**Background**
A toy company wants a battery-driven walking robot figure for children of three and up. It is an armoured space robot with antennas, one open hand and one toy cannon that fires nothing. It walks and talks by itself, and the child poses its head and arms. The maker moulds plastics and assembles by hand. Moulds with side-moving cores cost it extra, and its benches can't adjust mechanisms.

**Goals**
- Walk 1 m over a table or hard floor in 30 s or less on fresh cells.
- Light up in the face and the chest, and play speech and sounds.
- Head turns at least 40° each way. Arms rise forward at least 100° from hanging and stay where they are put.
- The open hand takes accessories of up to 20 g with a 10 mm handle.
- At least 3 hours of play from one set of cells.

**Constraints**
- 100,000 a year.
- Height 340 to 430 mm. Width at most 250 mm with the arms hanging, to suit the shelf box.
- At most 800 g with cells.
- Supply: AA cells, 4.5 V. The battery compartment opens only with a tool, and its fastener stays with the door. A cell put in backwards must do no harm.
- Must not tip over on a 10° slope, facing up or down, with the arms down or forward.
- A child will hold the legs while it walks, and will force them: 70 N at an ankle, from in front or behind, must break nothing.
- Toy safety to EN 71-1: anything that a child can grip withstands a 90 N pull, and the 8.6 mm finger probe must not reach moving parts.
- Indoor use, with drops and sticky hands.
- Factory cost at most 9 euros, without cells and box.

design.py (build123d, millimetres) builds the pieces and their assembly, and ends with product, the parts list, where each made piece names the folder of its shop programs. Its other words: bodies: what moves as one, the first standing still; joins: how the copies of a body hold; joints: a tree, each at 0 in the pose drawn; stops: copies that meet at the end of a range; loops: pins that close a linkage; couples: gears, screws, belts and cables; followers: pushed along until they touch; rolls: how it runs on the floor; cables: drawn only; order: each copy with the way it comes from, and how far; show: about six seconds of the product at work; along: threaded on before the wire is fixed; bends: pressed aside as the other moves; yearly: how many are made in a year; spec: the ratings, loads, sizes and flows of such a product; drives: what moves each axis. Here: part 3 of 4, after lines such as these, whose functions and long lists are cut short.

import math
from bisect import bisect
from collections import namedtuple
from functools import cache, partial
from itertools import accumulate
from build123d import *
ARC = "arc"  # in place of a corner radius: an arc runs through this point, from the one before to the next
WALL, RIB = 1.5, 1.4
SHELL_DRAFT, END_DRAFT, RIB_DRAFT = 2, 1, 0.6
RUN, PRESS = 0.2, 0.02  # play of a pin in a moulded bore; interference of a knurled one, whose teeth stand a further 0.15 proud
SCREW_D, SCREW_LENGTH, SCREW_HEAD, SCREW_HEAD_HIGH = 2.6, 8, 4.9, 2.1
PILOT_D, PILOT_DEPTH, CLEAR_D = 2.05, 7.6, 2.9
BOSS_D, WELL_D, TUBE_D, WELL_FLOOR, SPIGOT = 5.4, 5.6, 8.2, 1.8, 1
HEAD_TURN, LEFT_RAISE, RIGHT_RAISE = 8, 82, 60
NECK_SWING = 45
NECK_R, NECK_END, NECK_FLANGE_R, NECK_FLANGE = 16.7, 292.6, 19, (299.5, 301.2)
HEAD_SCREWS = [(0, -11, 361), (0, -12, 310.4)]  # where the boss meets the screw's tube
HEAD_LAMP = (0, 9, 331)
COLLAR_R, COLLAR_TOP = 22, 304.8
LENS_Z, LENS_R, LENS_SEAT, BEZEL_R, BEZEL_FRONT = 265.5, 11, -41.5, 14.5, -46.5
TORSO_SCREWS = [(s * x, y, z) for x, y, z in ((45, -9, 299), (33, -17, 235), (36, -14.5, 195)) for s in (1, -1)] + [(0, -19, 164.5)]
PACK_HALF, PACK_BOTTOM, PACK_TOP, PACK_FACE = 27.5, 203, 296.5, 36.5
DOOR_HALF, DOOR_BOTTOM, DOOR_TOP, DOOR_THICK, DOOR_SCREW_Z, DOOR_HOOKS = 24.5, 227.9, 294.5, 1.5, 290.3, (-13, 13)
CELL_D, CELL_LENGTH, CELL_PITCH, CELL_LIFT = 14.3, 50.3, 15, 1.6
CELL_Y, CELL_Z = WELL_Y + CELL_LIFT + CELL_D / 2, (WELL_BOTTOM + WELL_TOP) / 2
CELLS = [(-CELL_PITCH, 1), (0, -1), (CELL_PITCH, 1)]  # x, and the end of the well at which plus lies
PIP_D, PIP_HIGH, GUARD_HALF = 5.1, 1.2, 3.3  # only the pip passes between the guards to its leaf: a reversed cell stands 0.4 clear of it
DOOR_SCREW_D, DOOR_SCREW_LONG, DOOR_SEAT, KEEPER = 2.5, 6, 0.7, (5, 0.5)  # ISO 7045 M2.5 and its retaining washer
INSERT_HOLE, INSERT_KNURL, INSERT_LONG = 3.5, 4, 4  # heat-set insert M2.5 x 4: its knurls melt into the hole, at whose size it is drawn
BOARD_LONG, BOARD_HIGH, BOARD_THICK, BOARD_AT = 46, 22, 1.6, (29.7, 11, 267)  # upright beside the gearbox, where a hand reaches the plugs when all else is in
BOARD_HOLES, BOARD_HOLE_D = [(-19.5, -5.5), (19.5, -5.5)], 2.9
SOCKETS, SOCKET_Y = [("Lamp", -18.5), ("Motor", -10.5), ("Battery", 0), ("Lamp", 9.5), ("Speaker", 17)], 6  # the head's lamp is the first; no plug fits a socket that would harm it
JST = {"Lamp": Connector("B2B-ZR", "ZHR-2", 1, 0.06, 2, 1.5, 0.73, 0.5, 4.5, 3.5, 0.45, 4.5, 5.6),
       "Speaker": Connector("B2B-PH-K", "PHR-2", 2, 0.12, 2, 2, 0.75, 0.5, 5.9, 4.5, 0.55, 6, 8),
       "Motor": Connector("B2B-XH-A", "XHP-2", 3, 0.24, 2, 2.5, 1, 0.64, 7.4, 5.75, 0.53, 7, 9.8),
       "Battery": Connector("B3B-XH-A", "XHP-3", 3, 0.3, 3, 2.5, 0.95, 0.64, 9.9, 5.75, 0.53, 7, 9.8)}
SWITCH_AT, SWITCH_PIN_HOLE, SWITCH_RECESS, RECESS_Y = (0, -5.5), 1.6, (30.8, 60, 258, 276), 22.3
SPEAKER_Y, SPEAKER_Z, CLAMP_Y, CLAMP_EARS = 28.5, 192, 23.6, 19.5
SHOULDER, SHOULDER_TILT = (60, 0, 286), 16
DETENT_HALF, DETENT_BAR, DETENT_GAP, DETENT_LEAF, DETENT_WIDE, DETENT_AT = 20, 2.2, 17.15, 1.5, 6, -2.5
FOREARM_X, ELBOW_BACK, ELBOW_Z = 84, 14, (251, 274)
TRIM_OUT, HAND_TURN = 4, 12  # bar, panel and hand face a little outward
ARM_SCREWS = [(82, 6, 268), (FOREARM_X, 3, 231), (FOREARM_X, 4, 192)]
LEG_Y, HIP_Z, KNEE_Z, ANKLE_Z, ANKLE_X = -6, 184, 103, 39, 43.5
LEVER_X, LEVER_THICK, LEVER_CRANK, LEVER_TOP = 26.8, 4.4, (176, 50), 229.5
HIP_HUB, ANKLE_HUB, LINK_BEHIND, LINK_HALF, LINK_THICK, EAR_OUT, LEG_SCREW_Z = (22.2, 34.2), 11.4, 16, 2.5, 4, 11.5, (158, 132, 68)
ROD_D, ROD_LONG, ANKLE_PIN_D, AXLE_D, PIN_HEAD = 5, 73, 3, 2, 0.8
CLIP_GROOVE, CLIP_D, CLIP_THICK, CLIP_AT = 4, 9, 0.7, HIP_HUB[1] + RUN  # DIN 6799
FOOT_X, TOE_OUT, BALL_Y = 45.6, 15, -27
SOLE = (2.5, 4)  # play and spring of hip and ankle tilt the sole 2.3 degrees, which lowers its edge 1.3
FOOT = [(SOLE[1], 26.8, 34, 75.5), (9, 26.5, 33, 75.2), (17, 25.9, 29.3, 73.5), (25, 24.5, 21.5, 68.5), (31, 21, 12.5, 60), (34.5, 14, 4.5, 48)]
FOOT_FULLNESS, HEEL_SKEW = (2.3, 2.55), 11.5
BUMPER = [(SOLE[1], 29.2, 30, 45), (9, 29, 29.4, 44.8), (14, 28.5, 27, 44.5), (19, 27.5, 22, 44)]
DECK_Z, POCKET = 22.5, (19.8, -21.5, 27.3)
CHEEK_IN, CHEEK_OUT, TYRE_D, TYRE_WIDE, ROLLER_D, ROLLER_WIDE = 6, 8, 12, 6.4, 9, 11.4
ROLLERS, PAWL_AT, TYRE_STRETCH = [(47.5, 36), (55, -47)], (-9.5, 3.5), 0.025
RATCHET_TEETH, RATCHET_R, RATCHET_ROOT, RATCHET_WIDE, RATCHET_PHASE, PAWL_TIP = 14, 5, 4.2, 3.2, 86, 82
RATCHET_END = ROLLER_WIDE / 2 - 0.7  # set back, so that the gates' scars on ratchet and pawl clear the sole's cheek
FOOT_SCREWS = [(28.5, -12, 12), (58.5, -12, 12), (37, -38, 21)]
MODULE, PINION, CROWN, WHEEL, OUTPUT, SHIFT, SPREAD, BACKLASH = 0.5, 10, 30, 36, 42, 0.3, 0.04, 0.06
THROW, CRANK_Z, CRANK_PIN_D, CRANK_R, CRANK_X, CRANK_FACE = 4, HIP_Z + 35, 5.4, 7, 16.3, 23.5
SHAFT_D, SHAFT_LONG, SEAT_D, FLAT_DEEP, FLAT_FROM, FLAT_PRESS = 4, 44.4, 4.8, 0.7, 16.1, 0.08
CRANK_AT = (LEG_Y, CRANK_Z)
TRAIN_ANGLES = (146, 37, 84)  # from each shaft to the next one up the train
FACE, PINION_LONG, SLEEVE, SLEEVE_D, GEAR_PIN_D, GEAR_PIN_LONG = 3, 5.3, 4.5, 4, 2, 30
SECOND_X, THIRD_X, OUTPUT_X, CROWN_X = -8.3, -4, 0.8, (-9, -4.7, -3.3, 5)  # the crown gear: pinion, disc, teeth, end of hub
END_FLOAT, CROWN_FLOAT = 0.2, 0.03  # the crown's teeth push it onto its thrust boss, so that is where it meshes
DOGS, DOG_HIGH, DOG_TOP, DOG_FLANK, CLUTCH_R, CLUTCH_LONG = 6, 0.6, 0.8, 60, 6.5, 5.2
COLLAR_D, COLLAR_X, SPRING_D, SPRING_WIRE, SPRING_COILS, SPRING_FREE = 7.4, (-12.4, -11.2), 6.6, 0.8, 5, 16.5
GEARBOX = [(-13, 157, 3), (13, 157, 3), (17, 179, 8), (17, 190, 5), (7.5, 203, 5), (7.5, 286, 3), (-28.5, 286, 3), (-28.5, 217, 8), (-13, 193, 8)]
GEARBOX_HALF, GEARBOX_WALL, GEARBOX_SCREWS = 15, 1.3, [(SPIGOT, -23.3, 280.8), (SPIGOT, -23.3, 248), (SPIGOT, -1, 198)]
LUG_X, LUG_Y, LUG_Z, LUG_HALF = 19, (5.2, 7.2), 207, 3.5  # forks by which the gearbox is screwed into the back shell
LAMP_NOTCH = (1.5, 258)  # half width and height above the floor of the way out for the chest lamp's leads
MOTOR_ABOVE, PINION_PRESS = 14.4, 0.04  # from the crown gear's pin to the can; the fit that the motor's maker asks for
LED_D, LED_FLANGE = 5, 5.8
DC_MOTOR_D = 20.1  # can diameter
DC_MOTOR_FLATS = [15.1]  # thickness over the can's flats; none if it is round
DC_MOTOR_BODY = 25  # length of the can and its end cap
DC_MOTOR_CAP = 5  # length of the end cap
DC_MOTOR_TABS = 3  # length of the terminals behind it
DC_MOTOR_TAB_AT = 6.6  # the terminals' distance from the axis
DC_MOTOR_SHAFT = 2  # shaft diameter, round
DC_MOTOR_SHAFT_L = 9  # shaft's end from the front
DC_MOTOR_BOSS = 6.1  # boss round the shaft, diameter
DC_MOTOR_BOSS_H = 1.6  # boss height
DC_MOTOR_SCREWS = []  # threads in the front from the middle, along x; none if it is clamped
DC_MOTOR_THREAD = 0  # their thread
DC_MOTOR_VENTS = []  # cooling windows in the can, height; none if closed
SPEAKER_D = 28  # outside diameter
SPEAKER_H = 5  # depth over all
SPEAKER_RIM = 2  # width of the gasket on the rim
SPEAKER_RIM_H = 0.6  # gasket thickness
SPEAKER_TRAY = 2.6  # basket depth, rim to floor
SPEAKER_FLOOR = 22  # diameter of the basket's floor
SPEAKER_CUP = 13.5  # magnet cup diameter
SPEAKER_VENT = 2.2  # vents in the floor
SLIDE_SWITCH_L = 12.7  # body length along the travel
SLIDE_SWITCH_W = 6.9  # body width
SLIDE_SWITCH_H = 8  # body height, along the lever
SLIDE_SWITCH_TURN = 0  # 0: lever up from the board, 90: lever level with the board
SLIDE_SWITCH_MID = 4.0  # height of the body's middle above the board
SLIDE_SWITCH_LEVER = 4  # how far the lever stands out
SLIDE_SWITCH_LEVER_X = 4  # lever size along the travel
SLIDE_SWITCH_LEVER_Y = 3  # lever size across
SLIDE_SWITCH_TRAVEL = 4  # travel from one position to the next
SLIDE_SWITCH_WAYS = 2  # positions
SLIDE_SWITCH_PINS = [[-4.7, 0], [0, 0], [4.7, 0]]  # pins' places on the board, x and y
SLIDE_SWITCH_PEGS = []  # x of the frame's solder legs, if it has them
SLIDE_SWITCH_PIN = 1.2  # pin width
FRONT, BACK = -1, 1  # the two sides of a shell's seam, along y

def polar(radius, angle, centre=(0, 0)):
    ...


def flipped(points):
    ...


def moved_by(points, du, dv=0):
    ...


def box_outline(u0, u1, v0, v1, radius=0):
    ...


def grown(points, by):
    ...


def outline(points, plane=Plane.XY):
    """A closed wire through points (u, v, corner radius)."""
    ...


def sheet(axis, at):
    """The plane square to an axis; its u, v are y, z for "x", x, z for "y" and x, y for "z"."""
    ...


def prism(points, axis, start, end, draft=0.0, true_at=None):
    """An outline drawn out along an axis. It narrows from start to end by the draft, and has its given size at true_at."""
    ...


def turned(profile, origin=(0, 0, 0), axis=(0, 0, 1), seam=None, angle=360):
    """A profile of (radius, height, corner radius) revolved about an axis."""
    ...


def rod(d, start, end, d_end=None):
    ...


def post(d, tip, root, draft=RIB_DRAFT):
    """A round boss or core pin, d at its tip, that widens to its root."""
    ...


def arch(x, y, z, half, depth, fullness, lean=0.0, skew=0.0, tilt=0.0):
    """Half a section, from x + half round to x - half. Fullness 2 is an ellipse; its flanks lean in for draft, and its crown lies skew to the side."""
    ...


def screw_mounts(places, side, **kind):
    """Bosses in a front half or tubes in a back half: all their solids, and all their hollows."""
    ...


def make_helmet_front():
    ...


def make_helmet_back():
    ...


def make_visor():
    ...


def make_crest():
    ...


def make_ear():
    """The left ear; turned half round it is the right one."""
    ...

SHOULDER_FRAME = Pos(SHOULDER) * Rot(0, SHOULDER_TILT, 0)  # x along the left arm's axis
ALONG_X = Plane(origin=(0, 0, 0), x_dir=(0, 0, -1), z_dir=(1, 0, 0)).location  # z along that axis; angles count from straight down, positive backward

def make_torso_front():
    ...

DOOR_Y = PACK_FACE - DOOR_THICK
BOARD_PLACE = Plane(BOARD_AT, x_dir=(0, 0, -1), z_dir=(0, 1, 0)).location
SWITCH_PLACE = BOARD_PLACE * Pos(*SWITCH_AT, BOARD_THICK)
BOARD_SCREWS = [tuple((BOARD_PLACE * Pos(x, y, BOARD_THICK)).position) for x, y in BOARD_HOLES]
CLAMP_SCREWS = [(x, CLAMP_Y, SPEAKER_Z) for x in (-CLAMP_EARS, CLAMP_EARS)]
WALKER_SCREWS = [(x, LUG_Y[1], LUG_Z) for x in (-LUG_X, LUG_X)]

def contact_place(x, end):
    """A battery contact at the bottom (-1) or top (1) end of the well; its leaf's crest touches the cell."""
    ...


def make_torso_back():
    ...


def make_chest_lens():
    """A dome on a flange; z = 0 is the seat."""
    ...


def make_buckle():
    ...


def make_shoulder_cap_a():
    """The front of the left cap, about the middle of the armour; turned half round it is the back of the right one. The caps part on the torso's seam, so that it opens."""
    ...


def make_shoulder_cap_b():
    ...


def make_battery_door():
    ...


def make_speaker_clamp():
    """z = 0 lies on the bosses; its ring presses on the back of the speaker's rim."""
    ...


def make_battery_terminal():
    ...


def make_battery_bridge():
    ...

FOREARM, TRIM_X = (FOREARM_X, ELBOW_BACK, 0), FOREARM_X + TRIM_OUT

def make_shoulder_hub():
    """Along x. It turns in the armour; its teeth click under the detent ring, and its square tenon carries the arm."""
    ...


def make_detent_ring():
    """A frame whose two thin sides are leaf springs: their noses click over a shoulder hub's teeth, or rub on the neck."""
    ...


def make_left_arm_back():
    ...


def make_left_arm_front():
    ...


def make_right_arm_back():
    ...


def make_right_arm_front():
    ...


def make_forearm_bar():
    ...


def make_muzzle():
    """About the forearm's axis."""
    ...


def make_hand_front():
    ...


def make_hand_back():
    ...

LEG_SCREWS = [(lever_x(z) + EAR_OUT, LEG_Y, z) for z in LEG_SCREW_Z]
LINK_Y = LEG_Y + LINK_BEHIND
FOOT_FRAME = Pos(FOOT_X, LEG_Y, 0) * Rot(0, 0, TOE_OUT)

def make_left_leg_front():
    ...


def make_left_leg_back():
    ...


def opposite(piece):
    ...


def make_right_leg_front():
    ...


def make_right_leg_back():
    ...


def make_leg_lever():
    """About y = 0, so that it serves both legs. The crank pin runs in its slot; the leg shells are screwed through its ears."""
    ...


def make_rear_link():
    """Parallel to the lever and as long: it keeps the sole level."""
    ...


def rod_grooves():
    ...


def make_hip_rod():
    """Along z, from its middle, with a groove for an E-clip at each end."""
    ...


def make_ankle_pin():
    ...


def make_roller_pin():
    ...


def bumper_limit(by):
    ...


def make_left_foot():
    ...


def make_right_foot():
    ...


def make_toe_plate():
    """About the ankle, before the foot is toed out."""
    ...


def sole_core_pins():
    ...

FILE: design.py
@cache
def make_left_sole():
    def tread(row, fullness, skew=0):
        wire = Wire([arch(0, BALL_Y, SOLE[0], row[1] - 0.7, 0.7 - row[2], fullness[0]), arch(0, BALL_Y, SOLE[0], row[1] - 0.7, row[3] - 0.7, fullness[1], skew=skew)])
        return Solid.extrude(Face(wire), (0, 0, SOLE[1] - SOLE[0]))

    def cheeks(x, profile):
        top = max(p[1] for p in profile)
        return [prism(profile, "x", x - 12, x + 12) & prism(box_outline(*sorted((x + way * CHEEK_IN, x + way * CHEEK_OUT)), -80, 40), "z", root, top + 1, RIB_DRAFT, top) for way in (1, -1)]

    (rear_x, rear_y), (front_x, front_y), root = *ROLLERS, sum(SOLE) / 2
    tubes, wells = screw_mounts(FOOT_SCREWS, BACK, way=(0, 0, -1), reach=22)
    with BuildPart() as sole:
        add(FOOT_FRAME * (tread(FOOT[0], FOOT_FULLNESS, HEEL_SKEW) + (tread(BUMPER[0], (2.8, 3)) & bumper_limit(-0.7))))
        add(cheeks(ANKLE_X, [(LEG_Y - 7, root), (LINK_Y + 6, root), (LINK_Y + 3.9, DECK_Z), (LINK_Y + 3.7, ANKLE_Z + 4, 4), (LEG_Y - 4.2, ANKLE_Z + 4, 4)]))
        add(cheeks(rear_x, [(LINK_Y + 4.4, root), (rear_y + 3.4, root), (rear_y + 2.9, 10, 2.5), (rear_y - 10, 13.4, 6), (LINK_Y + 4.6, 13.6)]))
        add(prism(box_outline(ANKLE_X - 7, rear_x + 7, LINK_Y + 4.2, LINK_Y + 5.8), "z", root, 13, RIB_DRAFT, 13))  # ties the heel's cheeks to the ankle's
        add(cheeks(front_x, [(front_y - 13, root), (front_y + 8, root), (front_y + 3, 10.5, 3), (front_y - 12.4, 13, 2.5)]))
        add(prism(box_outline(ANKLE_X + 6.2, ANKLE_X + 7.6, front_y + 6.6, LEG_Y - 5), "z", root, SOLE[1] + 2.9))  # rib from the toe's cheeks to the ankle's
        add(prism(box_outline(ANKLE_X - 7, ANKLE_X + 7, LEG_Y - 4, LEG_Y - 2.4), "z", root, 30, RIB_DRAFT, 30))  # web between the ankle's cheeks
        add(Compound(list(tubes)) & prism(box_outline(0, 100, -80, 40), "z", root, 40))
        add([*wells, *sole_core_pins()], mode=Mode.SUBTRACT)
        add([prism(box_outline(x - 5.85, x + 5.85, y - 6.2, y + 6.2, 2.5), "z", 0, SOLE[1] + 0.01) for x, y in ROLLERS], mode=Mode.SUBTRACT)
    return sole.part


@cache
def make_right_sole():
    return opposite(make_left_sole())


def ratchet_outline():
    step = 360 / RATCHET_TEETH
    return [p for k in range(RATCHET_TEETH) for p in (polar(RATCHET_ROOT, RATCHET_PHASE + k * step), polar(RATCHET_R, RATCHET_PHASE + k * step))]


@cache
def make_roller():
    """Along z, from its middle: the tyre's seat, then the ratchet."""
    end, start = ROLLER_WIDE / 2, RATCHET_END - RATCHET_WIDE
    with BuildPart() as roller:
        add(turned([(0, -end), (ROLLER_D / 2 - 0.4, -end), (ROLLER_D / 2, -end + 0.4), (ROLLER_D / 2, start), (2.2, start), (2.2, end), (0, end)]))
        add(prism(ratchet_outline(), "z", start, RATCHET_END))
        add(web_pocket(2.2, 3.4, -end, 4.5), mode=Mode.SUBTRACT)
        Hole((AXLE_D + RUN) / 2)
    return roller.part


@cache
def make_tyre():
    with BuildPart() as tyre:
        Cylinder(TYRE_D / 2, TYRE_WIDE)
        fillet(tyre.edges().filter_by(GeomType.CIRCLE), 0.6)
        Hole(ROLLER_D / 2 * (1 - TYRE_STRETCH))
    return tyre.part

@cache
def make_pawl():
    """About its pivot, along z. Its own weight drops the hook behind a ratchet tooth."""
    ramp = [Vector(*polar(RATCHET_ROOT, RATCHET_PHASE)), Vector(*polar(RATCHET_R, RATCHET_PHASE - 360 / RATCHET_TEETH))]
    way = Vector(*polar(1, PAWL_TIP))
    tip = way * (ramp[0].cross(ramp[1]).Z / way.cross(ramp[1] - ramp[0]).Z + 0.01)
    hook = [(tip.X, tip.Y), (tip.X + 0.5, tip.Y + 0.1), (2.8, 6, 0.5), (1.6, 7.4, 1), (-4.2, 7.2, 6), (-10, 5.2), (-8.6, 2.4), (-4, 5.4, 4), (tip.X, 5.7)]
    end = ROLLER_WIDE / 2
    with BuildPart() as pawl:
        add(turned([(0, -end), (2.1, -end), (2.3, end - 2), (2.25, end), (0, end)]))
        add(prism(moved_by(hook, -PAWL_AT[0], -PAWL_AT[1]), "z", RATCHET_END - RATCHET_WIDE + 0.7, RATCHET_END))
        Hole((AXLE_D + RUN) / 2)
    return pawl.part


# ---------------------------------------------------------------- gearbox and drive
def centres(a, b):
    return MODULE * (a + b) / 2 + SPREAD


def meshing(phase, teeth, mate, toward):
    """The angle of a mate's first tooth, when it lies in the direction toward."""
    return toward + 180 + 180 / mate - (phase - toward) * teeth / mate


THIRD_AT = polar(centres(PINION, OUTPUT), TRAIN_ANGLES[0], CRANK_AT)
SECOND_AT = polar(centres(PINION, WHEEL), TRAIN_ANGLES[1], THIRD_AT)
CROWN_AT = polar(centres(PINION, WHEEL), TRAIN_ANGLES[2], SECOND_AT)
MOTOR_AT = (0, CROWN_AT[0], CROWN_AT[1] + MOTOR_ABOVE)
THIRD_PHASE = meshing(0, OUTPUT, PINION, TRAIN_ANGLES[0])
SECOND_PHASE = meshing(THIRD_PHASE, WHEEL, PINION, TRAIN_ANGLES[1])
CROWN_PHASE = meshing(SECOND_PHASE, WHEEL, PINION, TRAIN_ANGLES[2])
MOTOR_PHASE = 180 + 180 / PINION + (CROWN_PHASE - 90) * CROWN / PINION
CHEST_LAMP = (0, GEARBOX[6][0] + GEARBOX_WALL + 1.05, LENS_Z)
HUB_IN = HIP_HUB[0] - 0.3


def teeth(count, shift, start, end):
    """A spur gear with involute flanks of 20 degrees, along z."""
    pitch, pressure = MODULE * count / 2, math.radians(20)
    base, tip, root = pitch * math.cos(pressure), pitch + MODULE * (1 + shift), pitch - MODULE * (1.25 - shift)
    thick = (MODULE * (math.pi / 2 + 2 * shift * math.tan(pressure)) - BACKLASH) / (2 * pitch) + math.tan(pressure) - pressure

    def half(r):
        angle = math.acos(min(base / r, 1))
        return math.degrees(thick - math.tan(angle) + angle)

    low, points = max(base, root), []
    flank = [(root, 0)] * (root < base) + [(low, 0), ((low + tip) / 2, ARC), (tip, 0)]
    for k in range(count):
        points += [(*polar(r, 360 * k / count + way * half(r)), kind) for way in (-1, 1) for r, kind in flank[::-way]]
    return Solid.extrude(Face(outline(points, sheet("z", start))), (0, 0, end - start))


def web_pocket(inner, outer, at, deep):
    """Cores out a wheel from below, to keep its walls even."""
    return turned([(inner, at), (outer, at), (outer - 0.1, at + deep), (inner + 0.1, at + deep)])


def dogs(by=0.0):
    """The clutch's teeth, on z = 0; their flanks lift the gear against its spring when the legs are held. Grown, they are the pockets, with room at the root."""
    slope, high = math.tan(math.radians(DOG_FLANK)), DOG_HIGH + (0.1 if by else 0)
    foot, top = (DOG_TOP / 2 + (DOG_HIGH - z) * slope for z in (-0.2, high))
    dog = prism(grown([(-foot, -0.2), (foot, -0.2), (top, high), (-top, high)], by), "x", 3.9 - 4 * by, CLUTCH_R - 0.1 + 20 * by)
    return [Rot(0, 0, 360 * k / DOGS) * dog for k in range(DOGS)]


@cache
def make_motor_pinion():
    with BuildPart() as pinion:
        add(teeth(PINION, SHIFT, 0, 5))
        Hole((DC_MOTOR_SHAFT - PINION_PRESS) / 2)
    return pinion.part


@cache
def make_crown_gear():
    start, back, root, end = CROWN_X
    pitch, tip = MODULE * CROWN / 2, -MODULE * (PINION / 2 + SHIFT - 1)
    half = [(MODULE * math.pi / 2 - 0.16) / 2 + (tip - MODULE - z) * math.tan(math.radians(20)) for z in (root - 0.1, tip)]
    with BuildPart() as gear:
        add(teeth(PINION, SHIFT, start, back))
        add(turned([(0, back), (pitch + 0.55, back), (pitch + 0.55, root), (2.2, root), (2.1, end), (0, end)]))
        with PolarLocations(0, CROWN):
            add(prism([(-half[0], root - 0.1), (half[0], root - 0.1), (half[1], tip), (-half[1], tip)], "x", pitch - 0.5, pitch + 0.5))
        Hole((GEAR_PIN_D + RUN / 2) / 2)
    return gear.part


@cache
def make_compound_gear():
    with BuildPart() as gear:
        add(teeth(WHEEL, -SHIFT, 0, FACE))
        add(teeth(PINION, SHIFT, FACE, FACE + PINION_LONG))
        add(rod(SLEEVE_D, (0, 0, -SLEEVE), (0, 0, 0), SLEEVE_D + 0.1))
        add(web_pocket(2.5, 6.9, 0, FACE / 2), mode=Mode.SUBTRACT)
        Hole((GEAR_PIN_D + RUN / 2) / 2)
    return gear.part


@cache
def make_output_gear():
    with BuildPart() as gear:
        add(teeth(OUTPUT, -SHIFT, -FACE, 0))
        add(dogs())
        add(web_pocket(3.9, 8.4, -FACE, 1.2), mode=Mode.SUBTRACT)
        Hole((SEAT_D + RUN / 2) / 2)
    return gear.part


@cache
def make_clutch_hub():
    with BuildPart() as hub:
        add(turned([(0, 0), (CLUTCH_R, 0), (CLUTCH_R, 2.2), (4.1, 2.2), (4, CLUTCH_LONG), (0, CLUTCH_LONG)]))
        add(dogs(0.03), mode=Mode.SUBTRACT)
        Hole((SHAFT_D - PRESS) / 2)
        chamfer(hub.edges().filter_by(GeomType.CIRCLE).group_by(SortBy.RADIUS)[0], 0.2)
    return hub.part


def crankshaft_profile():
    r, seat, end, shoulder = SHAFT_D / 2, SEAT_D / 2, SHAFT_LONG / 2, OUTPUT_X + FACE
    return [(0, -end), (r - 0.3, -end), (r, -end + 0.3), (r, COLLAR_X[0]), (COLLAR_D / 2, COLLAR_X[0]), (COLLAR_D / 2, COLLAR_X[1]), (seat, COLLAR_X[1]),
            (seat, shoulder), (r, shoulder), (r, end - 0.3), (r - 0.3, end), (0, end)]


@cache
def make_crankshaft():
    """Along z. Spring and gear slide over the knurl onto the thick seat, whose shoulder stops the clutch hub; no bearing passes that knurl.
    The two flats lie in one plane, and set the cranks half a turn apart."""
    with BuildPart() as shaft:
        add(turned(crankshaft_profile()))
        add([prism(box_outline(-SHAFT_D, FLAT_DEEP - SHAFT_D / 2, -SHAFT_D, SHAFT_D), "z", way * FLAT_FROM, way * SHAFT_LONG) for way in (1, -1)], mode=Mode.SUBTRACT)
    return shaft.part


@cache
def make_clutch_spring():
    with BuildPart() as spring:
        Cylinder(SPRING_D / 2, OUTPUT_X - COLLAR_X[1], align=(Align.CENTER, Align.CENTER, Align.MIN))
        Hole(SPRING_D / 2 - SPRING_WIRE)
    return spring.part


@cache
def make_crank():
    """Along z from the gearbox's wall; the pin lies at +x. It is pressed on until the shaft's end meets the floor of its D-shaped bore."""
    web, floor, tip = CRANK_FACE - CRANK_X, SHAFT_LONG / 2 - CRANK_X, LEVER_X + LEVER_THICK / 2 - CRANK_X + 0.3
    r, pin = (SHAFT_D - FLAT_PRESS) / 2, CRANK_PIN_D / 2
    with BuildPart() as crank:
        add(turned([(0, 0), (3.7, 0), (3.8, web - 2.4), (CRANK_R, web - 2.4), (CRANK_R, web), (0, web)]))
        add(turned([(0, web - 1), (pin, web - 1), (pin, tip - 0.4), (pin - 0.4, tip), (0, tip)], (THROW, 0, 0)))
        add(post(2, (THROW, 0, web), (THROW, 0, tip + 1)), mode=Mode.SUBTRACT)
        with BuildSketch():
            Circle(r)
            with Locations((0, r - FLAT_DEEP)):
                Rectangle(SHAFT_D, SHAFT_D, align=(Align.CENTER, Align.MIN), mode=Mode.SUBTRACT)
        extrude(amount=floor, mode=Mode.SUBTRACT)
        chamfer(crank.faces().sort_by(Axis.Z)[0].inner_wires()[0].edges(), 0.3)
    return crank.part


def gearbox_body(side, by):
    return prism(grown(GEARBOX, by), "x", by * side, (GEARBOX_HALF + by) * side, END_DRAFT, 0)


def motor_section(by=0.0):
    """The can's outline, with its flats across x."""
    x = DC_MOTOR_FLATS[0] / 2 + by
    y = math.sqrt((DC_MOTOR_D / 2 + by) ** 2 - x ** 2)
    return [(x, -y), (x, y), (0, DC_MOTOR_D / 2 + by, ARC), (-x, y), (-x, -y), (0, -DC_MOTOR_D / 2 - by, ARC)]


def gearbox_notches():
    """Openings on the seam: for the torso's screw tube through the tail, the chest lamp and its leads, and the motor's rear bearing and terminals."""
    (x, y, z), (half, level), front = TORSO_SCREWS[-1], LAMP_NOTCH, GEARBOX[6][0]
    top = MOTOR_AT[2] + DC_MOTOR_BODY
    return [post(TUBE_D + 0.2, (x, y - SPIGOT, z), (x, 20, z)), rod(LED_D + 0.06, (0, -32, LENS_Z), CHEST_LAMP),
            prism(box_outline(-half, half, level - half, level + half, 1), "y", front - 3, front + 3),
            prism(box_outline(-3.3, 3.3, MOTOR_AT[1] - 8.2, MOTOR_AT[1] + 8.2, 1), "z", top - 0.5, top + 5)]


def gearbox_half(side):
    """side 1 is the robot's left. The gear pins lie in blind holes between the halves."""
    def boss(d, at, start, end):
        return post(d, (start * side, *at), (end * side, *at))

    def shelf(y0, y1, z):
        return prism(box_outline(y0, y1, z, z + RIB), "x", wall * side, 0, RIB_DRAFT, 0)

    wall, (_, motor_y, motor_z), wheels = GEARBOX_HALF - GEARBOX_WALL + 0.3, MOTOR_AT, [(SECOND_AT, SECOND_X), (THIRD_AT, THIRD_X)]
    if side > 0:
        ends = [(CROWN_AT, CROWN_X[3] + END_FLOAT), *((at, x + FACE + PINION_LONG + END_FLOAT) for at, x in wheels)]
    else:
        ends = [(CROWN_AT, CROWN_FLOAT - CROWN_X[0]), *((at, SLEEVE + 0.3 - x + END_FLOAT) for at, x in wheels)]  # with room for the gates' scars
    thrust = END_FLOAT + (OUTPUT_X + FACE + CLUTCH_LONG if side > 0 else -COLLAR_X[0])
    rods = [(LEG_Y, HIP_Z), (LINK_Y, HIP_Z)]
    slot, tip = CLEAR_D / 2, LUG_X + LUG_HALF
    fork = [(wall, -LUG_HALF), (tip, -LUG_HALF + 0.1, 1), (tip, -slot - 0.05), (LUG_X, -slot), (LUG_X - slot, 0, ARC), (LUG_X, slot), (tip, slot + 0.05), (tip, LUG_HALF - 0.1, 1), (wall, LUG_HALF)]
    fork = moved_by(fork, 0, LUG_Z)
    bosses, holes = screw_mounts(GEARBOX_SCREWS, side, way=(1, 0, 0), reach=wall - side * SPIGOT)
    with BuildPart() as half:
        add(gearbox_body(side, 0))
        add(gearbox_body(side, -GEARBOX_WALL), mode=Mode.SUBTRACT)
        add([boss(4.8, at, end, wall) for at, end in ends] + [boss(COLLAR_D, CRANK_AT, thrust, wall), *bosses])
        add([boss(5, at, GEAR_PIN_LONG / 2 + WALL, wall) for at, _ in ends] + [boss(SHAFT_D + 3.6, CRANK_AT, CRANK_X - 0.5, wall)] + [boss(ROD_D + 3.4, at, HUB_IN, wall) for at in rods])
        add(prism(fork if side > 0 else flipped(fork), "y", *LUG_Y))
        add(prism(box_outline(CHEST_LAMP[1] + 0.05, CHEST_LAMP[1] + RIB, LENS_Z - 3, LENS_Z + 3), "x", wall * side, 1.8 * side, RIB_DRAFT, 0))  # behind the lamp's flange
        add(prism(box_outline(GEARBOX[6][0] + 0.8, CHEST_LAMP[1] + 0.8, LENS_Z - 0.7, LENS_Z + 0.7), "x", wall * side, 3.2 * side, RIB_DRAFT, 0))
        can = Pos(MOTOR_AT) * prism(motor_section(0.05), "z", 0, DC_MOTOR_BODY)
        nose = rod(DC_MOTOR_BOSS + 0.1, (0, motor_y, motor_z - 3), (0, motor_y, motor_z + 1))
        add([shelf(motor_y - 11.8, GEARBOX[5][0] - 1, z).cut(can, nose) for z in (motor_z - RIB - 0.15, motor_z + 3, motor_z + 14)])
        add([boss(GEAR_PIN_D + 0.08, at, GEAR_PIN_LONG / 2 + 0.1, 0) for at, _ in ends], mode=Mode.SUBTRACT)
        add([boss(SHAFT_D + 0.1, CRANK_AT, GEARBOX_HALF + 1.2, 0), *(boss(ROD_D + 0.08, at, HUB_IN + 0.2, 10) for at in rods)], mode=Mode.SUBTRACT)
        add([*holes, *gearbox_notches()], mode=Mode.SUBTRACT)
    return half.part


@cache
def make_gearbox_left():
    return gearbox_half(1)


@cache
def make_gearbox_right():
    return gearbox_half(-1)


@cache
def make_board():
    with BuildPart() as board:
        with BuildSketch():
            RectangleRounded(BOARD_LONG, BOARD_HIGH, 2)
            with Locations(*BOARD_HOLES):
                Circle(BOARD_HOLE_D / 2, mode=Mode.SUBTRACT)
            for kind, x in SOCKETS:
                with Locations((x, SOCKET_Y)), GridLocations(JST[kind].pitch, 1, JST[kind].poles, 1):
                    Circle(JST[kind].hole / 2, mode=Mode.SUBTRACT)
            with Locations(SWITCH_AT), Locations(*map(tuple, SLIDE_SWITCH_PINS)):
                Circle(SWITCH_PIN_HOLE / 2, mode=Mode.SUBTRACT)
        extrude(amount=BOARD_THICK)
    return board.part


# ---------------------------------------------------------------- bought parts
UP, DOWN = (Align.CENTER, Align.CENTER, Align.MIN), (Align.CENTER, Align.CENTER, Align.MAX)


def cross_head_screw(profile, high):
    with BuildPart() as screw:
        add(turned(profile))
        with Locations((0, 0, high)):
            for turn in (0, 90):
                Box(2.6, 0.6, 2.2, rotation=(0, 0, turn), mode=Mode.SUBTRACT)
    return screw.part


@cache
def make_screw():
    r, head = SCREW_D / 2, SCREW_HEAD / 2
    return cross_head_screw([(0, -SCREW_LENGTH), (0.25, -SCREW_LENGTH), (r, 2 - SCREW_LENGTH), (r, 0), (head, 0), (head, SCREW_HEAD_HIGH, 1), (0, SCREW_HEAD_HIGH)], SCREW_HEAD_HIGH)


@cache
def make_door_screw():
    r, tip = DOOR_SCREW_D / 2, -DOOR_SCREW_LONG
    return cross_head_screw([(0, tip), (r - 0.3, tip), (r, tip + 0.3), (r, 0), (2.5, 0), (2.5, 2.1, 1), (0, 2.1)], 2.1)


@cache
def make_door_insert():
    with BuildPart() as insert:
        Cylinder(INSERT_HOLE / 2, INSERT_LONG, align=DOWN)
        Hole(DOOR_SCREW_D / 2)
    return insert.part


@cache
def make_screw_keeper():
    """Its bore grips the door screw's thread, so that the screw stays in the open door."""
    with BuildPart() as keeper:
        Cylinder(KEEPER[0] / 2, KEEPER[1], align=UP)
        Hole(DOOR_SCREW_D / 2)
    return keeper.part


@cache
def make_clip():
    """Open toward +x."""
    with BuildPart() as clip:
        with BuildSketch():
            Circle(CLIP_D / 2)
            Circle(CLIP_GROOVE / 2, mode=Mode.SUBTRACT)
            Rectangle(CLIP_D, 3.34, align=(Align.MIN, Align.CENTER), mode=Mode.SUBTRACT)
        extrude(amount=CLIP_THICK)
    return clip.part


@cache
def make_gear_pin():
    with BuildPart() as pin:
        Cylinder(GEAR_PIN_D / 2, GEAR_PIN_LONG, align=UP)
        chamfer(pin.edges().filter_by(GeomType.CIRCLE), 0.2)
    return pin.part


@cache
def make_cell():
    with BuildPart() as cell:
        Cylinder(CELL_D / 2, CELL_LENGTH - PIP_HIGH, align=UP)
        chamfer(cell.edges().filter_by(GeomType.CIRCLE), 0.4)
        Cylinder(PIP_D / 2, CELL_LENGTH, align=UP)
    return cell.part


@cache
def make_led():
    with BuildPart() as led:
        add(turned([(0, 0), (LED_FLANGE / 2, 0), (LED_FLANGE / 2, 1), (LED_D / 2, 1), (LED_D / 2, 6.1), (1.77, 7.87, ARC), (0, 8.6)]))
        with GridLocations(2.5, 1, 2, 1):
            Box(0.5, 0.5, 4, align=DOWN)
    return led.part


def dc_motor_helper(width, top, length):
    with BuildSketch(Plane.XY.offset(top)) as outline:
        Circle(width / 2)
        for flats in DC_MOTOR_FLATS:
            Rectangle(width + 1, flats + width - DC_MOTOR_D, mode=Mode.INTERSECT)
    return extrude(outline.sketch, -length)


def make_dc_motor_motor():
    top = Align.CENTER, Align.CENTER, Align.MAX
    with BuildPart() as motor:
        add(dc_motor_helper(DC_MOTOR_D, 0, DC_MOTOR_BODY - DC_MOTOR_CAP))
        fillet(motor.faces().sort_by(Axis.Z)[-1].edges(), 0.9)  # the can is drawn from sheet
        add(dc_motor_helper(DC_MOTOR_D - 1, DC_MOTOR_CAP - DC_MOTOR_BODY, DC_MOTOR_CAP))  # plastic end cap
        Cylinder(DC_MOTOR_BOSS / 2, DC_MOTOR_BOSS_H, align=(Align.CENTER, Align.CENTER, Align.MIN))
        Cylinder(DC_MOTOR_SHAFT / 2 + 0.02, 2 * DC_MOTOR_BOSS_H + 2, mode=Mode.SUBTRACT)
        with Locations((0, 0, -DC_MOTOR_BODY)):
            Cylinder(DC_MOTOR_BOSS / 2, DC_MOTOR_TABS / 2, align=top)  # rear bearing
        with Locations((-DC_MOTOR_TAB_AT, 0, -DC_MOTOR_BODY), (DC_MOTOR_TAB_AT, 0, -DC_MOTOR_BODY)):
            Box(0.4, DC_MOTOR_D * 0.1, DC_MOTOR_TABS, align=top)  # terminals
        for x in DC_MOTOR_SCREWS:
            with Locations((x, 0, 0)):
                Cylinder(DC_MOTOR_THREAD / 2, 6, mode=Mode.SUBTRACT)
        for high in DC_MOTOR_VENTS:
            with Locations((0, DC_MOTOR_D / 2, -high), (0, -DC_MOTOR_D / 2, -high)):
                Box(DC_MOTOR_D * 0.35, 4, high, mode=Mode.SUBTRACT)
    return motor.part


def make_dc_motor_shaft():
    with BuildPart() as shaft:
        with Locations((0, 0, -DC_MOTOR_BOSS_H - 0.9)):
            Cylinder(DC_MOTOR_SHAFT / 2, DC_MOTOR_SHAFT_L + DC_MOTOR_BOSS_H + 0.9, align=(Align.CENTER, Align.CENTER, Align.MIN))
        chamfer(shaft.edges().group_by(Axis.Z)[-1], 0.2)
    return shaft.part


def make_speaker_basket():
    a, b, g = SPEAKER_D / 2 - SPEAKER_RIM - 0.8, SPEAKER_FLOOR / 2, -SPEAKER_RIM_H
    with BuildPart() as basket:
        with BuildSketch(Plane.XZ):  # 0.5 mm sheet, pressed to a tray with a flat rim
            with BuildLine():
                Polyline((0, -SPEAKER_TRAY), (b, -SPEAKER_TRAY), (a, g), (SPEAKER_D / 2, g), (SPEAKER_D / 2, g - 0.5), (a + 0.5, g - 0.5), (b + 0.4, -SPEAKER_TRAY - 0.5), (0, -SPEAKER_TRAY - 0.5), close=True)
            make_face()
        revolve(axis=Axis.Z)
        with PolarLocations((SPEAKER_CUP + SPEAKER_FLOOR) / 4, 6):
            Cylinder(SPEAKER_VENT / 2, 100, mode=Mode.SUBTRACT)
        with Locations((0, 0, -SPEAKER_H)):
            Cylinder(SPEAKER_CUP / 2, SPEAKER_H - SPEAKER_TRAY, align=(Align.CENTER, Align.CENTER, Align.MIN))  # the magnet in its cup
        fillet(basket.edges().group_by(Axis.Z)[0], 0.5)
    return basket.part


def make_speaker_cone():
    a, g, c = SPEAKER_D / 2 - SPEAKER_RIM, -SPEAKER_RIM_H, SPEAKER_CUP * 0.36
    roll, low = 0.07 * SPEAKER_D, -SPEAKER_TRAY + 0.6
    with BuildPart() as cone:
        with BuildSketch(Plane.XZ):  # rim, roll, cone and dome: one curve drawn twice, 0.25 mm apart
            with BuildLine():
                for up in (0, 0.25):
                    Line((a - 0.02, g + up), (a - 0.8, g + up))
                    ThreePointArc((a - 0.8, g + up), (a - 0.8 - roll / 2, g + up + 0.1 * roll), (a - 0.8 - roll, g + up))
                    Line((a - 0.8 - roll, g + up), (c, low + up))
                    ThreePointArc((c, low + up), (c / 2, low + up + 0.19 * c), (0, low + up + 0.25 * c))
                Line((a - 0.02, g), (a - 0.02, g + 0.25))
                Line((0, low + 0.25 * c), (0, low + 0.25 * c + 0.25))
            make_face()
        revolve(axis=Axis.Z)
    return cone.part


def make_speaker_gasket():
    with BuildPart() as gasket:
        Cylinder(SPEAKER_D / 2, SPEAKER_RIM_H, align=(Align.CENTER, Align.CENTER, Align.MAX))
        Cylinder(SPEAKER_D / 2 - SPEAKER_RIM, SPEAKER_RIM_H, align=(Align.CENTER, Align.CENTER, Align.MAX), mode=Mode.SUBTRACT)
    return gasket.part


def make_speaker_terminals():
    wide = (SPEAKER_FLOOR - SPEAKER_CUP) / 2 - 0.6
    with BuildPart() as terminals:
        with Locations((0, -(SPEAKER_FLOOR + SPEAKER_CUP) / 4, -SPEAKER_TRAY - 0.5)):
            Box(SPEAKER_CUP * 0.38, wide, 0.6, align=(Align.CENTER, Align.CENTER, Align.MAX))
        with Locations((-SPEAKER_CUP * 0.1, -(SPEAKER_FLOOR + SPEAKER_CUP) / 4, -SPEAKER_TRAY - 1.1), (SPEAKER_CUP * 0.1, -(SPEAKER_FLOOR + SPEAKER_CUP) / 4, -SPEAKER_TRAY - 1.1)):
            Cylinder(min(wide, SPEAKER_CUP * 0.2) * 0.4, 0.2, align=(Align.CENTER, Align.CENTER, Align.MAX))  # solder
    return terminals.part


def make_slide_switch_body():
    run = SLIDE_SWITCH_TRAVEL * (SLIDE_SWITCH_WAYS - 1)
    with BuildPart() as body:
        with Locations(Location((0, 0, SLIDE_SWITCH_MID), (SLIDE_SWITCH_TURN, 0, 0))):
            Box(SLIDE_SWITCH_L - 0.4, SLIDE_SWITCH_W - 0.4, SLIDE_SWITCH_H)  # base
            with Locations((0, 0, 0.4)):
                Box(SLIDE_SWITCH_L, SLIDE_SWITCH_W, SLIDE_SWITCH_H - 0.8)  # steel frame folded round it
            with Locations((0, 0, SLIDE_SWITCH_H / 2)):
                Box(SLIDE_SWITCH_LEVER_X + run + 0.2, SLIDE_SWITCH_LEVER_Y + 0.2, 2, mode=Mode.SUBTRACT)
        with Locations(*[(x, y, -1.2) for x, y in SLIDE_SWITCH_PINS]):
            Box(SLIDE_SWITCH_PIN, 0.4, 4)
        for x in SLIDE_SWITCH_PEGS:
            with Locations((x, 0, -1)):
                Box(0.3, 1.1, 4)
    return body.part


def make_slide_switch_lever():
    with BuildPart() as lever:  # drawn at the -x end of its travel
        with Locations(Location((-SLIDE_SWITCH_TRAVEL * (SLIDE_SWITCH_WAYS - 1) / 2, 0, SLIDE_SWITCH_MID), (SLIDE_SWITCH_TURN, 0, 0))):
            with Locations((0, 0, SLIDE_SWITCH_H / 2 - 0.95)):
                Box(SLIDE_SWITCH_LEVER_X, SLIDE_SWITCH_LEVER_Y, SLIDE_SWITCH_LEVER + 0.95, align=(Align.CENTER, Align.CENTER, Align.MIN))
    return lever.part


@cache
def make_motor_capacitor():
    """Its leads lie on the tips of the motor's terminals, on z = 0."""
    with BuildPart() as capacitor:
        with BuildSketch():
            with BuildLine():
                Polyline((-4.5, -1.25), (-2, -1.25), (0, -3), (0, -DC_MOTOR_TAB_AT - 0.6))
                offset(amount=0.25)
            make_face()
            mirror(about=Plane.XZ)
        extrude(amount=0.5)
        add(turned([(0, -0.75), (2.5, -0.75, 0.9), (2.5, 1.25, 0.9), (0, 1.25)], (-5, 0, 0)))
    return capacitor.part


def jst_socket(jst):
    """On z = 0, with the slot that keys its plug."""
    with BuildPart() as socket:
        with Locations((0, -jst.off, 0)):
            Box(jst.long, jst.wide, jst.high, align=UP)
        with Locations((0, -jst.off, 1.4)):
            Box(jst.long - 1, jst.wide - 1, jst.high, align=UP, mode=Mode.SUBTRACT)
        with Locations((0, jst.wide / 2 - jst.off - 0.2, 2)):
            Box(1.1, 1, jst.high, align=UP, mode=Mode.SUBTRACT)
        with GridLocations(jst.pitch, 1, jst.poles, 1):
            Box(jst.pin, jst.pin, 3.4, align=DOWN)
    return socket.part


def jst_plug(jst):
    """As it sits in its socket."""
    with BuildPart() as plug:
        with Locations((0, -jst.off, 1.4)):
            Box(jst.long - 0.98, jst.wide - 0.98, jst.mated - 1.4, align=UP)
        with Locations((0, -jst.off, jst.mated)):
            Box(jst.long - 0.1, jst.wide - 0.1, 0.8, align=DOWN)
        with Locations((0, jst.wide / 2 - jst.off - 0.3, 2.2)):
            Box(0.9, 0.5, jst.mated - 2.6, align=UP)
    return plug.part


def make_lamp_socket():
    return jst_socket(JST["Lamp"])


def make_lamp_plug():
    return jst_plug(JST["Lamp"])


def make_speaker_socket():
    return jst_socket(JST["Speaker"])


def make_speaker_plug():
    return jst_plug(JST["Speaker"])


def make_motor_socket():
    return jst_socket(JST["Motor"])


def make_motor_plug():
    return jst_plug(JST["Motor"])


def make_battery_socket():
    return jst_socket(JST["Battery"])


def make_battery_plug():
    return jst_plug(JST["Battery"])


# ---------------------------------------------------------------- the robot as it stands
def along_x(x, at, turn=0):
    """The place of a round piece whose z lies along +x, at (y, z)."""
    return Plane.YZ.offset(x).location * Pos(*at) * Rot(0, 0, turn)


def outward(x, *at):
    """The place of a pin whose head lies away from the robot's middle."""
    return Plane((x, *at), z_dir=(x, 0, 0)).location


def facing(at, way):
    return Plane(at, x_dir=(1, 0, 0), z_dir=way).location


def screw_places(joints, way=(0, 1, 0), floor=WELL_FLOOR):
    return [Plane(Vector(at) + Vector(way) * floor, z_dir=way).location for at in joints]


def right_of(points):
    return [(-x, y, z) for x, y, z in points]


def copies(name, *numbers):
    return [f"{name}-{k}" for k in numbers]


def count(name, n, first=1):
    return copies(name, *range(first, first + n))


HALF_TURN, HEAD = Rot(0, 0, 180), Rot(0, 0, HEAD_TURN)
RIGHT_SHOULDER_FRAME = HALF_TURN * SHOULDER_FRAME
LEFT_HUB, RIGHT_HUB = SHOULDER_FRAME * Rot(-LEFT_RAISE, 0, 0), RIGHT_SHOULDER_FRAME * Rot(RIGHT_RAISE, 0, 0)
LEFT_ARM, RIGHT_ARM = LEFT_HUB * SHOULDER_FRAME.inverse(), RIGHT_HUB * RIGHT_SHOULDER_FRAME.inverse()
RIGHT_WRIST = RIGHT_ARM * Pos(-FOREARM_X, ELBOW_BACK) * Rot(0, 0, -HAND_TURN)
AXLE_Z = TYRE_D / 2
ROLLER_AXLES = [(side * x, y, AXLE_Z) for side in (1, -1) for x, y in ROLLERS]
PAWL_PIVOTS = [(x, y + PAWL_AT[0], z + PAWL_AT[1]) for x, y, z in ROLLER_AXLES]
TYRE_AT = RATCHET_END - RATCHET_WIDE - TYRE_WIDE / 2
MOTOR_PLACE, SPEAKER_PLACE = facing(MOTOR_AT, (0, 0, -1)) * Rot(0, 0, 90), facing((0, SPEAKER_Y, SPEAKER_Z), (0, 1, 0))
SOCKET_PLACES = HEAD_SOCKET, MOTOR_SOCKET, BATTERY_SOCKET, CHEST_SOCKET, SPEAKER_SOCKET = [BOARD_PLACE * Pos(x, SOCKET_Y) * Rot(0, 180, 0) for _, x in SOCKETS]
MOTOR_TAG_Z = MOTOR_AT[2] + DC_MOTOR_BODY + DC_MOTOR_TABS

if __name__ == "__main__":
    screw = make_screw()
    assembly = Compound(children=[
        Location() * make_torso_back(),  # Torso back-1
        Location() * make_torso_front(),  # Torso front-1
        facing((0, LENS_SEAT, LENS_Z), (0, -1, 0)) * make_chest_lens(),  # Chest lens-1
        Location() * make_buckle(),  # Buckle-1
        *[turn * Pos(SHOULDER) * make_shoulder_cap_a() for turn in (Location(), HALF_TURN)],  # Shoulder cap A
        *[turn * Pos(*right_of([SHOULDER])) * make_shoulder_cap_b() for turn in (Location(), HALF_TURN)],  # Shoulder cap B
        *[place * screw for place in screw_places(TORSO_SCREWS)],  # Torso screw
        *[frame * Pos(DETENT_AT, 0, 0) * ALONG_X * make_detent_ring() for frame in (SHOULDER_FRAME, RIGHT_SHOULDER_FRAME)],  # Shoulder detent
        Pos(0, 0, NECK_FLANGE[0] - 0.3 - DETENT_WIDE / 2) * make_detent_ring(),  # Neck friction spring-1

        HEAD * make_helmet_back(),  # Helmet back-1
        HEAD * make_helmet_front(),  # Helmet front-1
        HEAD * make_visor(),  # Visor-1
        HEAD * make_crest(),  # Crest-1
        *[HEAD * turn * make_ear() for turn in (Location(), HALF_TURN)],  # Ear
        HEAD * facing(HEAD_LAMP, (0, -1, 0)) * make_led(),  # Head LED-1
        *[HEAD * place * screw for place in screw_places(HEAD_SCREWS)],  # Head screw

        *[place * make_shoulder_hub() for place in (LEFT_HUB, RIGHT_HUB)],  # Shoulder hub
        LEFT_ARM * make_left_arm_back(),  # Left arm back-1
        LEFT_ARM * make_left_arm_front(),  # Left arm front-1
        LEFT_ARM * make_forearm_bar(),  # Forearm bar-1
        LEFT_ARM * Pos(FOREARM) * make_muzzle(),  # Muzzle-1
        RIGHT_ARM * make_right_arm_back(),  # Right arm back-1
        RIGHT_ARM * make_right_arm_front(),  # Right arm front-1
        RIGHT_WRIST * make_hand_back(),  # Hand back-1
        RIGHT_WRIST * make_hand_front(),  # Hand front-1
        *[arm * place * screw for arm, joints in ((LEFT_ARM, ARM_SCREWS), (RIGHT_ARM, right_of(ARM_SCREWS))) for place in screw_places(joints)],  # Arm screw

        *[Pos(0, LEG_Y) * turn * make_leg_lever() for turn in (Location(), HALF_TURN)],  # Leg lever
        *[Pos(0, LINK_Y) * turn * make_rear_link() for turn in (Location(), HALF_TURN)],  # Rear link
        Location() * make_left_leg_back(),  # Left leg back-1
        Location() * make_left_leg_front(),  # Left leg front-1
        Location() * make_right_leg_back(),  # Right leg back-1
        Location() * make_right_leg_front(),  # Right leg front-1
        *[place * screw for place in screw_places(LEG_SCREWS + right_of(LEG_SCREWS), floor=WELL_FLOOR + 0.4)],  # Leg screw
        *[along_x(0, (y, HIP_Z)) * make_hip_rod() for y in (LEG_Y, LINK_Y)],  # Hip rod
        *[along_x(start + 0.025, (y, HIP_Z), -90) * make_clip() for start, _ in rod_grooves() for y in (LEG_Y, LINK_Y)],  # Rod clip

        Location() * make_left_sole(),  # Left sole-1
        Location() * make_right_sole(),  # Right sole-1
        Location() * make_left_foot(),  # Left foot-1

        Location() * make_right_foot(),  # Right foot-1
        *[Pos(side * FOOT_X, LEG_Y) * Rot(0, 0, side * TOE_OUT) * make_toe_plate() for side in (1, -1)],  # Toe plate
        *[place * screw for place in screw_places(FOOT_SCREWS + right_of(FOOT_SCREWS), (0, 0, -1))],  # Foot screw
        *[outward(side * ANKLE_X, y, ANKLE_Z) * make_ankle_pin() for side in (1, -1) for y in (LEG_Y, LINK_Y)],  # Ankle pin
        *[outward(*at) * make_roller_pin() for at in ROLLER_AXLES],  # Roller axle
        *[outward(*at) * make_roller_pin() for at in PAWL_PIVOTS],  # Pawl pin
        *[along_x(x, at) * make_roller() for x, *at in ROLLER_AXLES],  # Ratchet roller
        *[along_x(x + TYRE_AT, at) * make_tyre() for x, *at in ROLLER_AXLES],  # Tyre
        *[along_x(x, at) * make_pawl() for x, *at in PAWL_PIVOTS],  # Pawl

        Location() * make_gearbox_right(),  # Gearbox right-1
        Location() * make_gearbox_left(),  # Gearbox left-1
        *[place * screw for place in screw_places(GEARBOX_SCREWS, (1, 0, 0))],  # Gearbox screw
        *[place * screw for place in screw_places(WALKER_SCREWS, (0, -1, 0), LUG_Y[1] - LUG_Y[0])],  # Walker screw
        MOTOR_PLACE * make_dc_motor_motor(),  # Motor-1
        MOTOR_PLACE * make_dc_motor_shaft(),  # Motor shaft-1
        Pos(0, MOTOR_AT[1], MOTOR_TAG_Z) * make_motor_capacitor(),  # Motor capacitor-1
        Pos(MOTOR_AT) * Pos(0, 0, -DC_MOTOR_SHAFT_L) * Rot(0, 0, MOTOR_PHASE) * make_motor_pinion(),  # Motor pinion-1
        *[along_x(-GEAR_PIN_LONG / 2, at) * make_gear_pin() for at in (CROWN_AT, SECOND_AT, THIRD_AT)],  # Gear pin
        along_x(0, CROWN_AT, CROWN_PHASE) * make_crown_gear(),  # Crown gear-1
        along_x(SECOND_X, SECOND_AT, SECOND_PHASE) * make_compound_gear(),  # Compound gear-1
        along_x(THIRD_X, THIRD_AT, THIRD_PHASE) * make_compound_gear(),  # Compound gear-2
        along_x(OUTPUT_X + FACE, CRANK_AT) * make_output_gear(),  # Output gear-1
        along_x(OUTPUT_X + FACE, CRANK_AT) * make_clutch_hub(),  # Clutch hub-1
        along_x(COLLAR_X[1], CRANK_AT) * make_clutch_spring(),  # Clutch spring-1
        along_x(0, CRANK_AT) * make_crankshaft(),  # Crankshaft-1
        *[Plane((side * CRANK_X, *CRANK_AT), x_dir=(0, 0, side), z_dir=(side, 0, 0)).location * make_crank() for side in (1, -1)],  # Crank
        facing(CHEST_LAMP, (0, -1, 0)) * make_led(),  # Chest LED-1

        BOARD_PLACE * make_board(),  # Board-1
        *[place * screw for place in screw_places(BOARD_SCREWS, (0, -1, 0), BOARD_THICK)],  # Board screw
        SWITCH_PLACE * make_slide_switch_body(),  # Slide switch-1
        SWITCH_PLACE * make_slide_switch_lever(),  # Switch lever-1
        *[place * make_lamp_socket() for place in (HEAD_SOCKET, CHEST_SOCKET)],  # Lamp socket
        *[place * make_lamp_plug() for place in (HEAD_SOCKET, CHEST_SOCKET)],  # Lamp plug
        MOTOR_SOCKET * make_motor_socket(),  # Motor socket-1
        MOTOR_SOCKET * make_motor_plug(),  # Motor plug-1
        BATTERY_SOCKET * make_battery_socket(),  # Battery socket-1
        BATTERY_SOCKET * make_battery_plug(),  # Battery plug-1
        SPEAKER_SOCKET * make_speaker_socket(),  # Speaker socket-1
        SPEAKER_SOCKET * make_speaker_plug(),  # Speaker plug-1
        SPEAKER_PLACE * make_speaker_basket(),  # Speaker basket-1
        SPEAKER_PLACE * make_speaker_cone(),  # Speaker cone-1
        SPEAKER_PLACE * make_speaker_gasket(),  # Speaker gasket-1
        SPEAKER_PLACE * make_speaker_terminals(),  # Speaker terminals-1
        facing((0, CLAMP_Y, SPEAKER_Z), (0, 1, 0)) * make_speaker_clamp(),  # Speaker clamp-1
        *[place * screw for place in screw_places(CLAMP_SCREWS, (0, -1, 0), WALL)],  # Speaker screw
        *[contact_place(end * CELL_PITCH, end) * make_battery_terminal() for end in (-1, 1)],  # Battery terminal
        *[contact_place(-end * CELL_PITCH / 2, end) * make_battery_bridge() for end in (-1, 1)],  # Battery bridge
        *[facing((x, CELL_Y, CELL_Z - up * CELL_LENGTH / 2), (0, 0, up)) * make_cell() for x, up in CELLS],  # Cell
        Location() * make_battery_door(),  # Battery door-1
        facing((0, DOOR_Y, DOOR_SCREW_Z), (0, 1, 0)) * make_door_insert(),  # Door insert-1
        facing((0, DOOR_Y, DOOR_SCREW_Z), (0, 1, 0)) * make_screw_keeper(),  # Screw keeper-1
        facing((0, PACK_FACE + DOOR_SEAT, DOOR_SCREW_Z), (0, 1, 0)) * make_door_screw(),  # Door screw-1
    ])


# ---------------------------------------------------------------- the product
GREY, GREEN, WHITE, BLACK = "#39393b plastic", "#35a52c plastic", "white plastic", "black plastic"
POM, X, Y, Z = "acetal (POM)", [1, 0, 0], [0, 1, 0], [0, 0, 1]
MOTOR, SWITCH, SPEAKER = "small brushed DC motor 130, 6 V, 12500 rpm", "slide switch SPDT, 12.7 x 6.9, 4 mm travel, lever 4", "small loudspeaker 28 x 5, 8 ohm, 0.5 W"
SIDES = (("left", 1), ("right", -1))


def made(material, finish, *names, **more):
    return {name: {"folder": name.lower().replace(" ", "_"), "material": material, "finish": finish, **more} for name in names}


def bought(what, *names, **more):
    return {name: {"bought": what, **more} for name in names}


def spot(place, x=0, y=0, z=0):
    return [round(v, 3) for v in (place * Pos(x, y, z)).position]


def put(*names, way=None, travel=60, **more):
    return {"put": list(names), **({"from": list(way), "travel": travel} if way else {}), **more}


def heading(place, way):
    return [round(v, 5) for v in (place * Pos(way)).position - place.position]


def hinge(name, on, at, axis=X, **more):
    return {"name": name, "type": "hinge", "on": on, "moves": name, "at": list(at), "axis": axis, **more}


pieces = {
    **made("ABS", GREY, "Torso back", set=True),
    **made("ABS", GREY, "Torso front", "Buckle", "Helmet back", "Helmet front", "Left arm back", "Left arm front", "Right arm back", "Right arm front",
           "Left leg back", "Left leg front", "Right leg back", "Right leg front", "Left foot", "Right foot", "Left sole", "Right sole", "Shoulder hub",
           "Battery door", "Speaker clamp"),
    **made("ABS", GREEN, "Crest", "Shoulder cap A", "Shoulder cap B", "Forearm bar", "Muzzle", "Hand back", "Hand front", "Toe plate"),
    **made("ABS", BLACK, "Gearbox right", "Gearbox left"),
    **made("PC", "#2f7a1c clear", "Visor"),
    **made("PC", "#55c824 clear", "Chest lens"),
    **made("TPE", GREY, "Ear"),
    **made("TPE", "black rubber", "Tyre"),
    **made(POM, WHITE, "Motor pinion", "Crown gear", "Compound gear", "Output gear", "Ratchet roller", "Pawl"),
    **made(POM, BLACK, "Leg lever", "Rear link"),
    **made("PA6", WHITE, "Crank", "Clutch hub"),
    **made(POM, WHITE, "Shoulder detent", "Neck friction spring", folder="detent_ring", flexible=True),
    **made("cold-heading steel C10C", "nickel", "Ankle pin"),
    **made("cold-heading steel C10C", "nickel", "Roller axle", "Pawl pin", folder="roller_pin"),
    **made("bolt steel 23MnB4", "nickel", "Hip rod", "Crankshaft"),
    **made("spring steel", "steel", "Clutch spring"),
    **made("stainless spring steel 301", "nickel", "Battery terminal", "Battery bridge", flexible=True),
    **made("FR4", "green", "Board"),
    **bought(f"TAPPING {SCREW_D}x{SCREW_LENGTH}", "Torso screw", "Head screw", "Arm screw", "Leg screw", "Foot screw", "Gearbox screw", "Walker screw", "Board screw", "Speaker screw"),
    **bought(f"ISO7045 M{DOOR_SCREW_D}x{DOOR_SCREW_LONG}", "Door screw"),
    **bought(f"INSERT M{DOOR_SCREW_D}x{INSERT_LONG}", "Door insert"),
    **bought("retaining washer for M2.5 screws, 5 x 0.5", "Screw keeper", finish=WHITE, material="PA6", grams=0.01),
    **bought(f"DIN6799 {CLIP_GROOVE}", "Rod clip"),
    **bought(f"ISO2338 {GEAR_PIN_D}x{GEAR_PIN_LONG}", "Gear pin"),
    **bought("CELL AA", "Cell", grams=23),  # alkaline
    **bought("LED 5", "Head LED", "Chest LED", finish="#5ce01e clear"),
    **bought(MOTOR, "Motor", finish="zinc steel", material="steel", grams=16.6),
    **bought(MOTOR, "Motor shaft", finish="steel", material="steel", grams=0.27),
    **bought(SPEAKER, "Speaker basket", finish="zinc steel", material="zinc steel", grams=5.2),
    **bought(SPEAKER, "Speaker cone", finish="black", material="paper or polyester film", grams=0.16, flexible=True),
    **bought(SPEAKER, "Speaker gasket", finish="grey", material="grey board", grams=0.08),
    **bought(SPEAKER, "Speaker terminals", finish="green", material="epoxy board with solder pads", grams=0.03),
    **bought(SWITCH, "Slide switch", finish="zinc steel", material="zinc steel", grams=1.54),
    **bought(SWITCH, "Switch lever", finish=BLACK, material="pom", grams=0.3),
    **bought("ceramic disc capacitor 100 nF 50 V, 5 mm", "Motor capacitor", finish="#c87a28 plastic", material="ceramic", grams=0.12),
    **{f"{kind} socket": {"bought": f"JST {jst.socket} socket, {jst.poles} poles, {jst.amps} A", "finish": WHITE, "material": "PA6", "grams": jst.grams} for kind, jst in JST.items()},
    **{f"{kind} plug": {"bought": f"JST {jst.plug} plug with crimped contacts, {jst.amps} A", "finish": WHITE, "material": "PA6", "grams": jst.grams} for kind, jst in JST.items()},
}

sockets, plugs = ([*count(f"Lamp {half}", 2), *(f"{kind} {half}-1" for kind in ("Motor", "Battery", "Speaker"))] for half in ("socket", "plug"))
bodies = {
    "torso": ["Torso back-1"],
    "neck": ["Helmet back-1", "Helmet front-1", "Visor-1", "Crest-1", "Head LED-1", *count("Ear", 2), *count("Head screw", 2)],
    "left shoulder": ["Shoulder hub-1", "Left arm back-1", "Left arm front-1", "Forearm bar-1", "Muzzle-1", *count("Arm screw", 3)],
    "right shoulder": ["Shoulder hub-2", "Right arm back-1", "Right arm front-1", "Hand back-1", "Hand front-1", *count("Arm screw", 3, 4)],
    "crank": ["Crankshaft-1", "Output gear-1", "Clutch hub-1", "Clutch spring-1", *count("Crank", 2)],  # the gear turns on the shaft when the clutch slips
    "third gear": ["Compound gear-2"], "second gear": ["Compound gear-1"], "crown gear": ["Crown gear-1"], "rotor": ["Motor shaft-1", "Motor pinion-1"],
    "switch": ["Switch lever-1"],
}
joints = [
    hinge("crank", "torso", (0, *CRANK_AT)),
    hinge("third gear", "torso", (0, *THIRD_AT)), hinge("second gear", "torso", (0, *SECOND_AT)), hinge("crown gear", "torso", (0, *CROWN_AT)),
    hinge("rotor", "torso", MOTOR_AT, Z),
    hinge("neck", "torso", (0, 0, COLLAR_TOP), Z, range=[-NECK_SWING - HEAD_TURN, NECK_SWING - HEAD_TURN], holds_by=["Neck friction spring-1", "Helmet back-1"]),
    {"name": "switch", "type": "slide", "on": "torso", "moves": "switch", "at": spot(SWITCH_PLACE, z=SLIDE_SWITCH_MID), "axis": heading(SWITCH_PLACE, X), "range": [0, SLIDE_SWITCH_TRAVEL]},
]
stops = [{"joint": "neck", "at": way * NECK_SWING - HEAD_TURN, "between": [f"Helmet {half}-1", f"Torso {half}-1"]} for way, half in ((1, "back"), (-1, "front"))]
stops += [{"joint": "switch", "at": at, "between": ["Switch lever-1", "Slide switch-1"]} for at in (0, SLIDE_SWITCH_TRAVEL)]
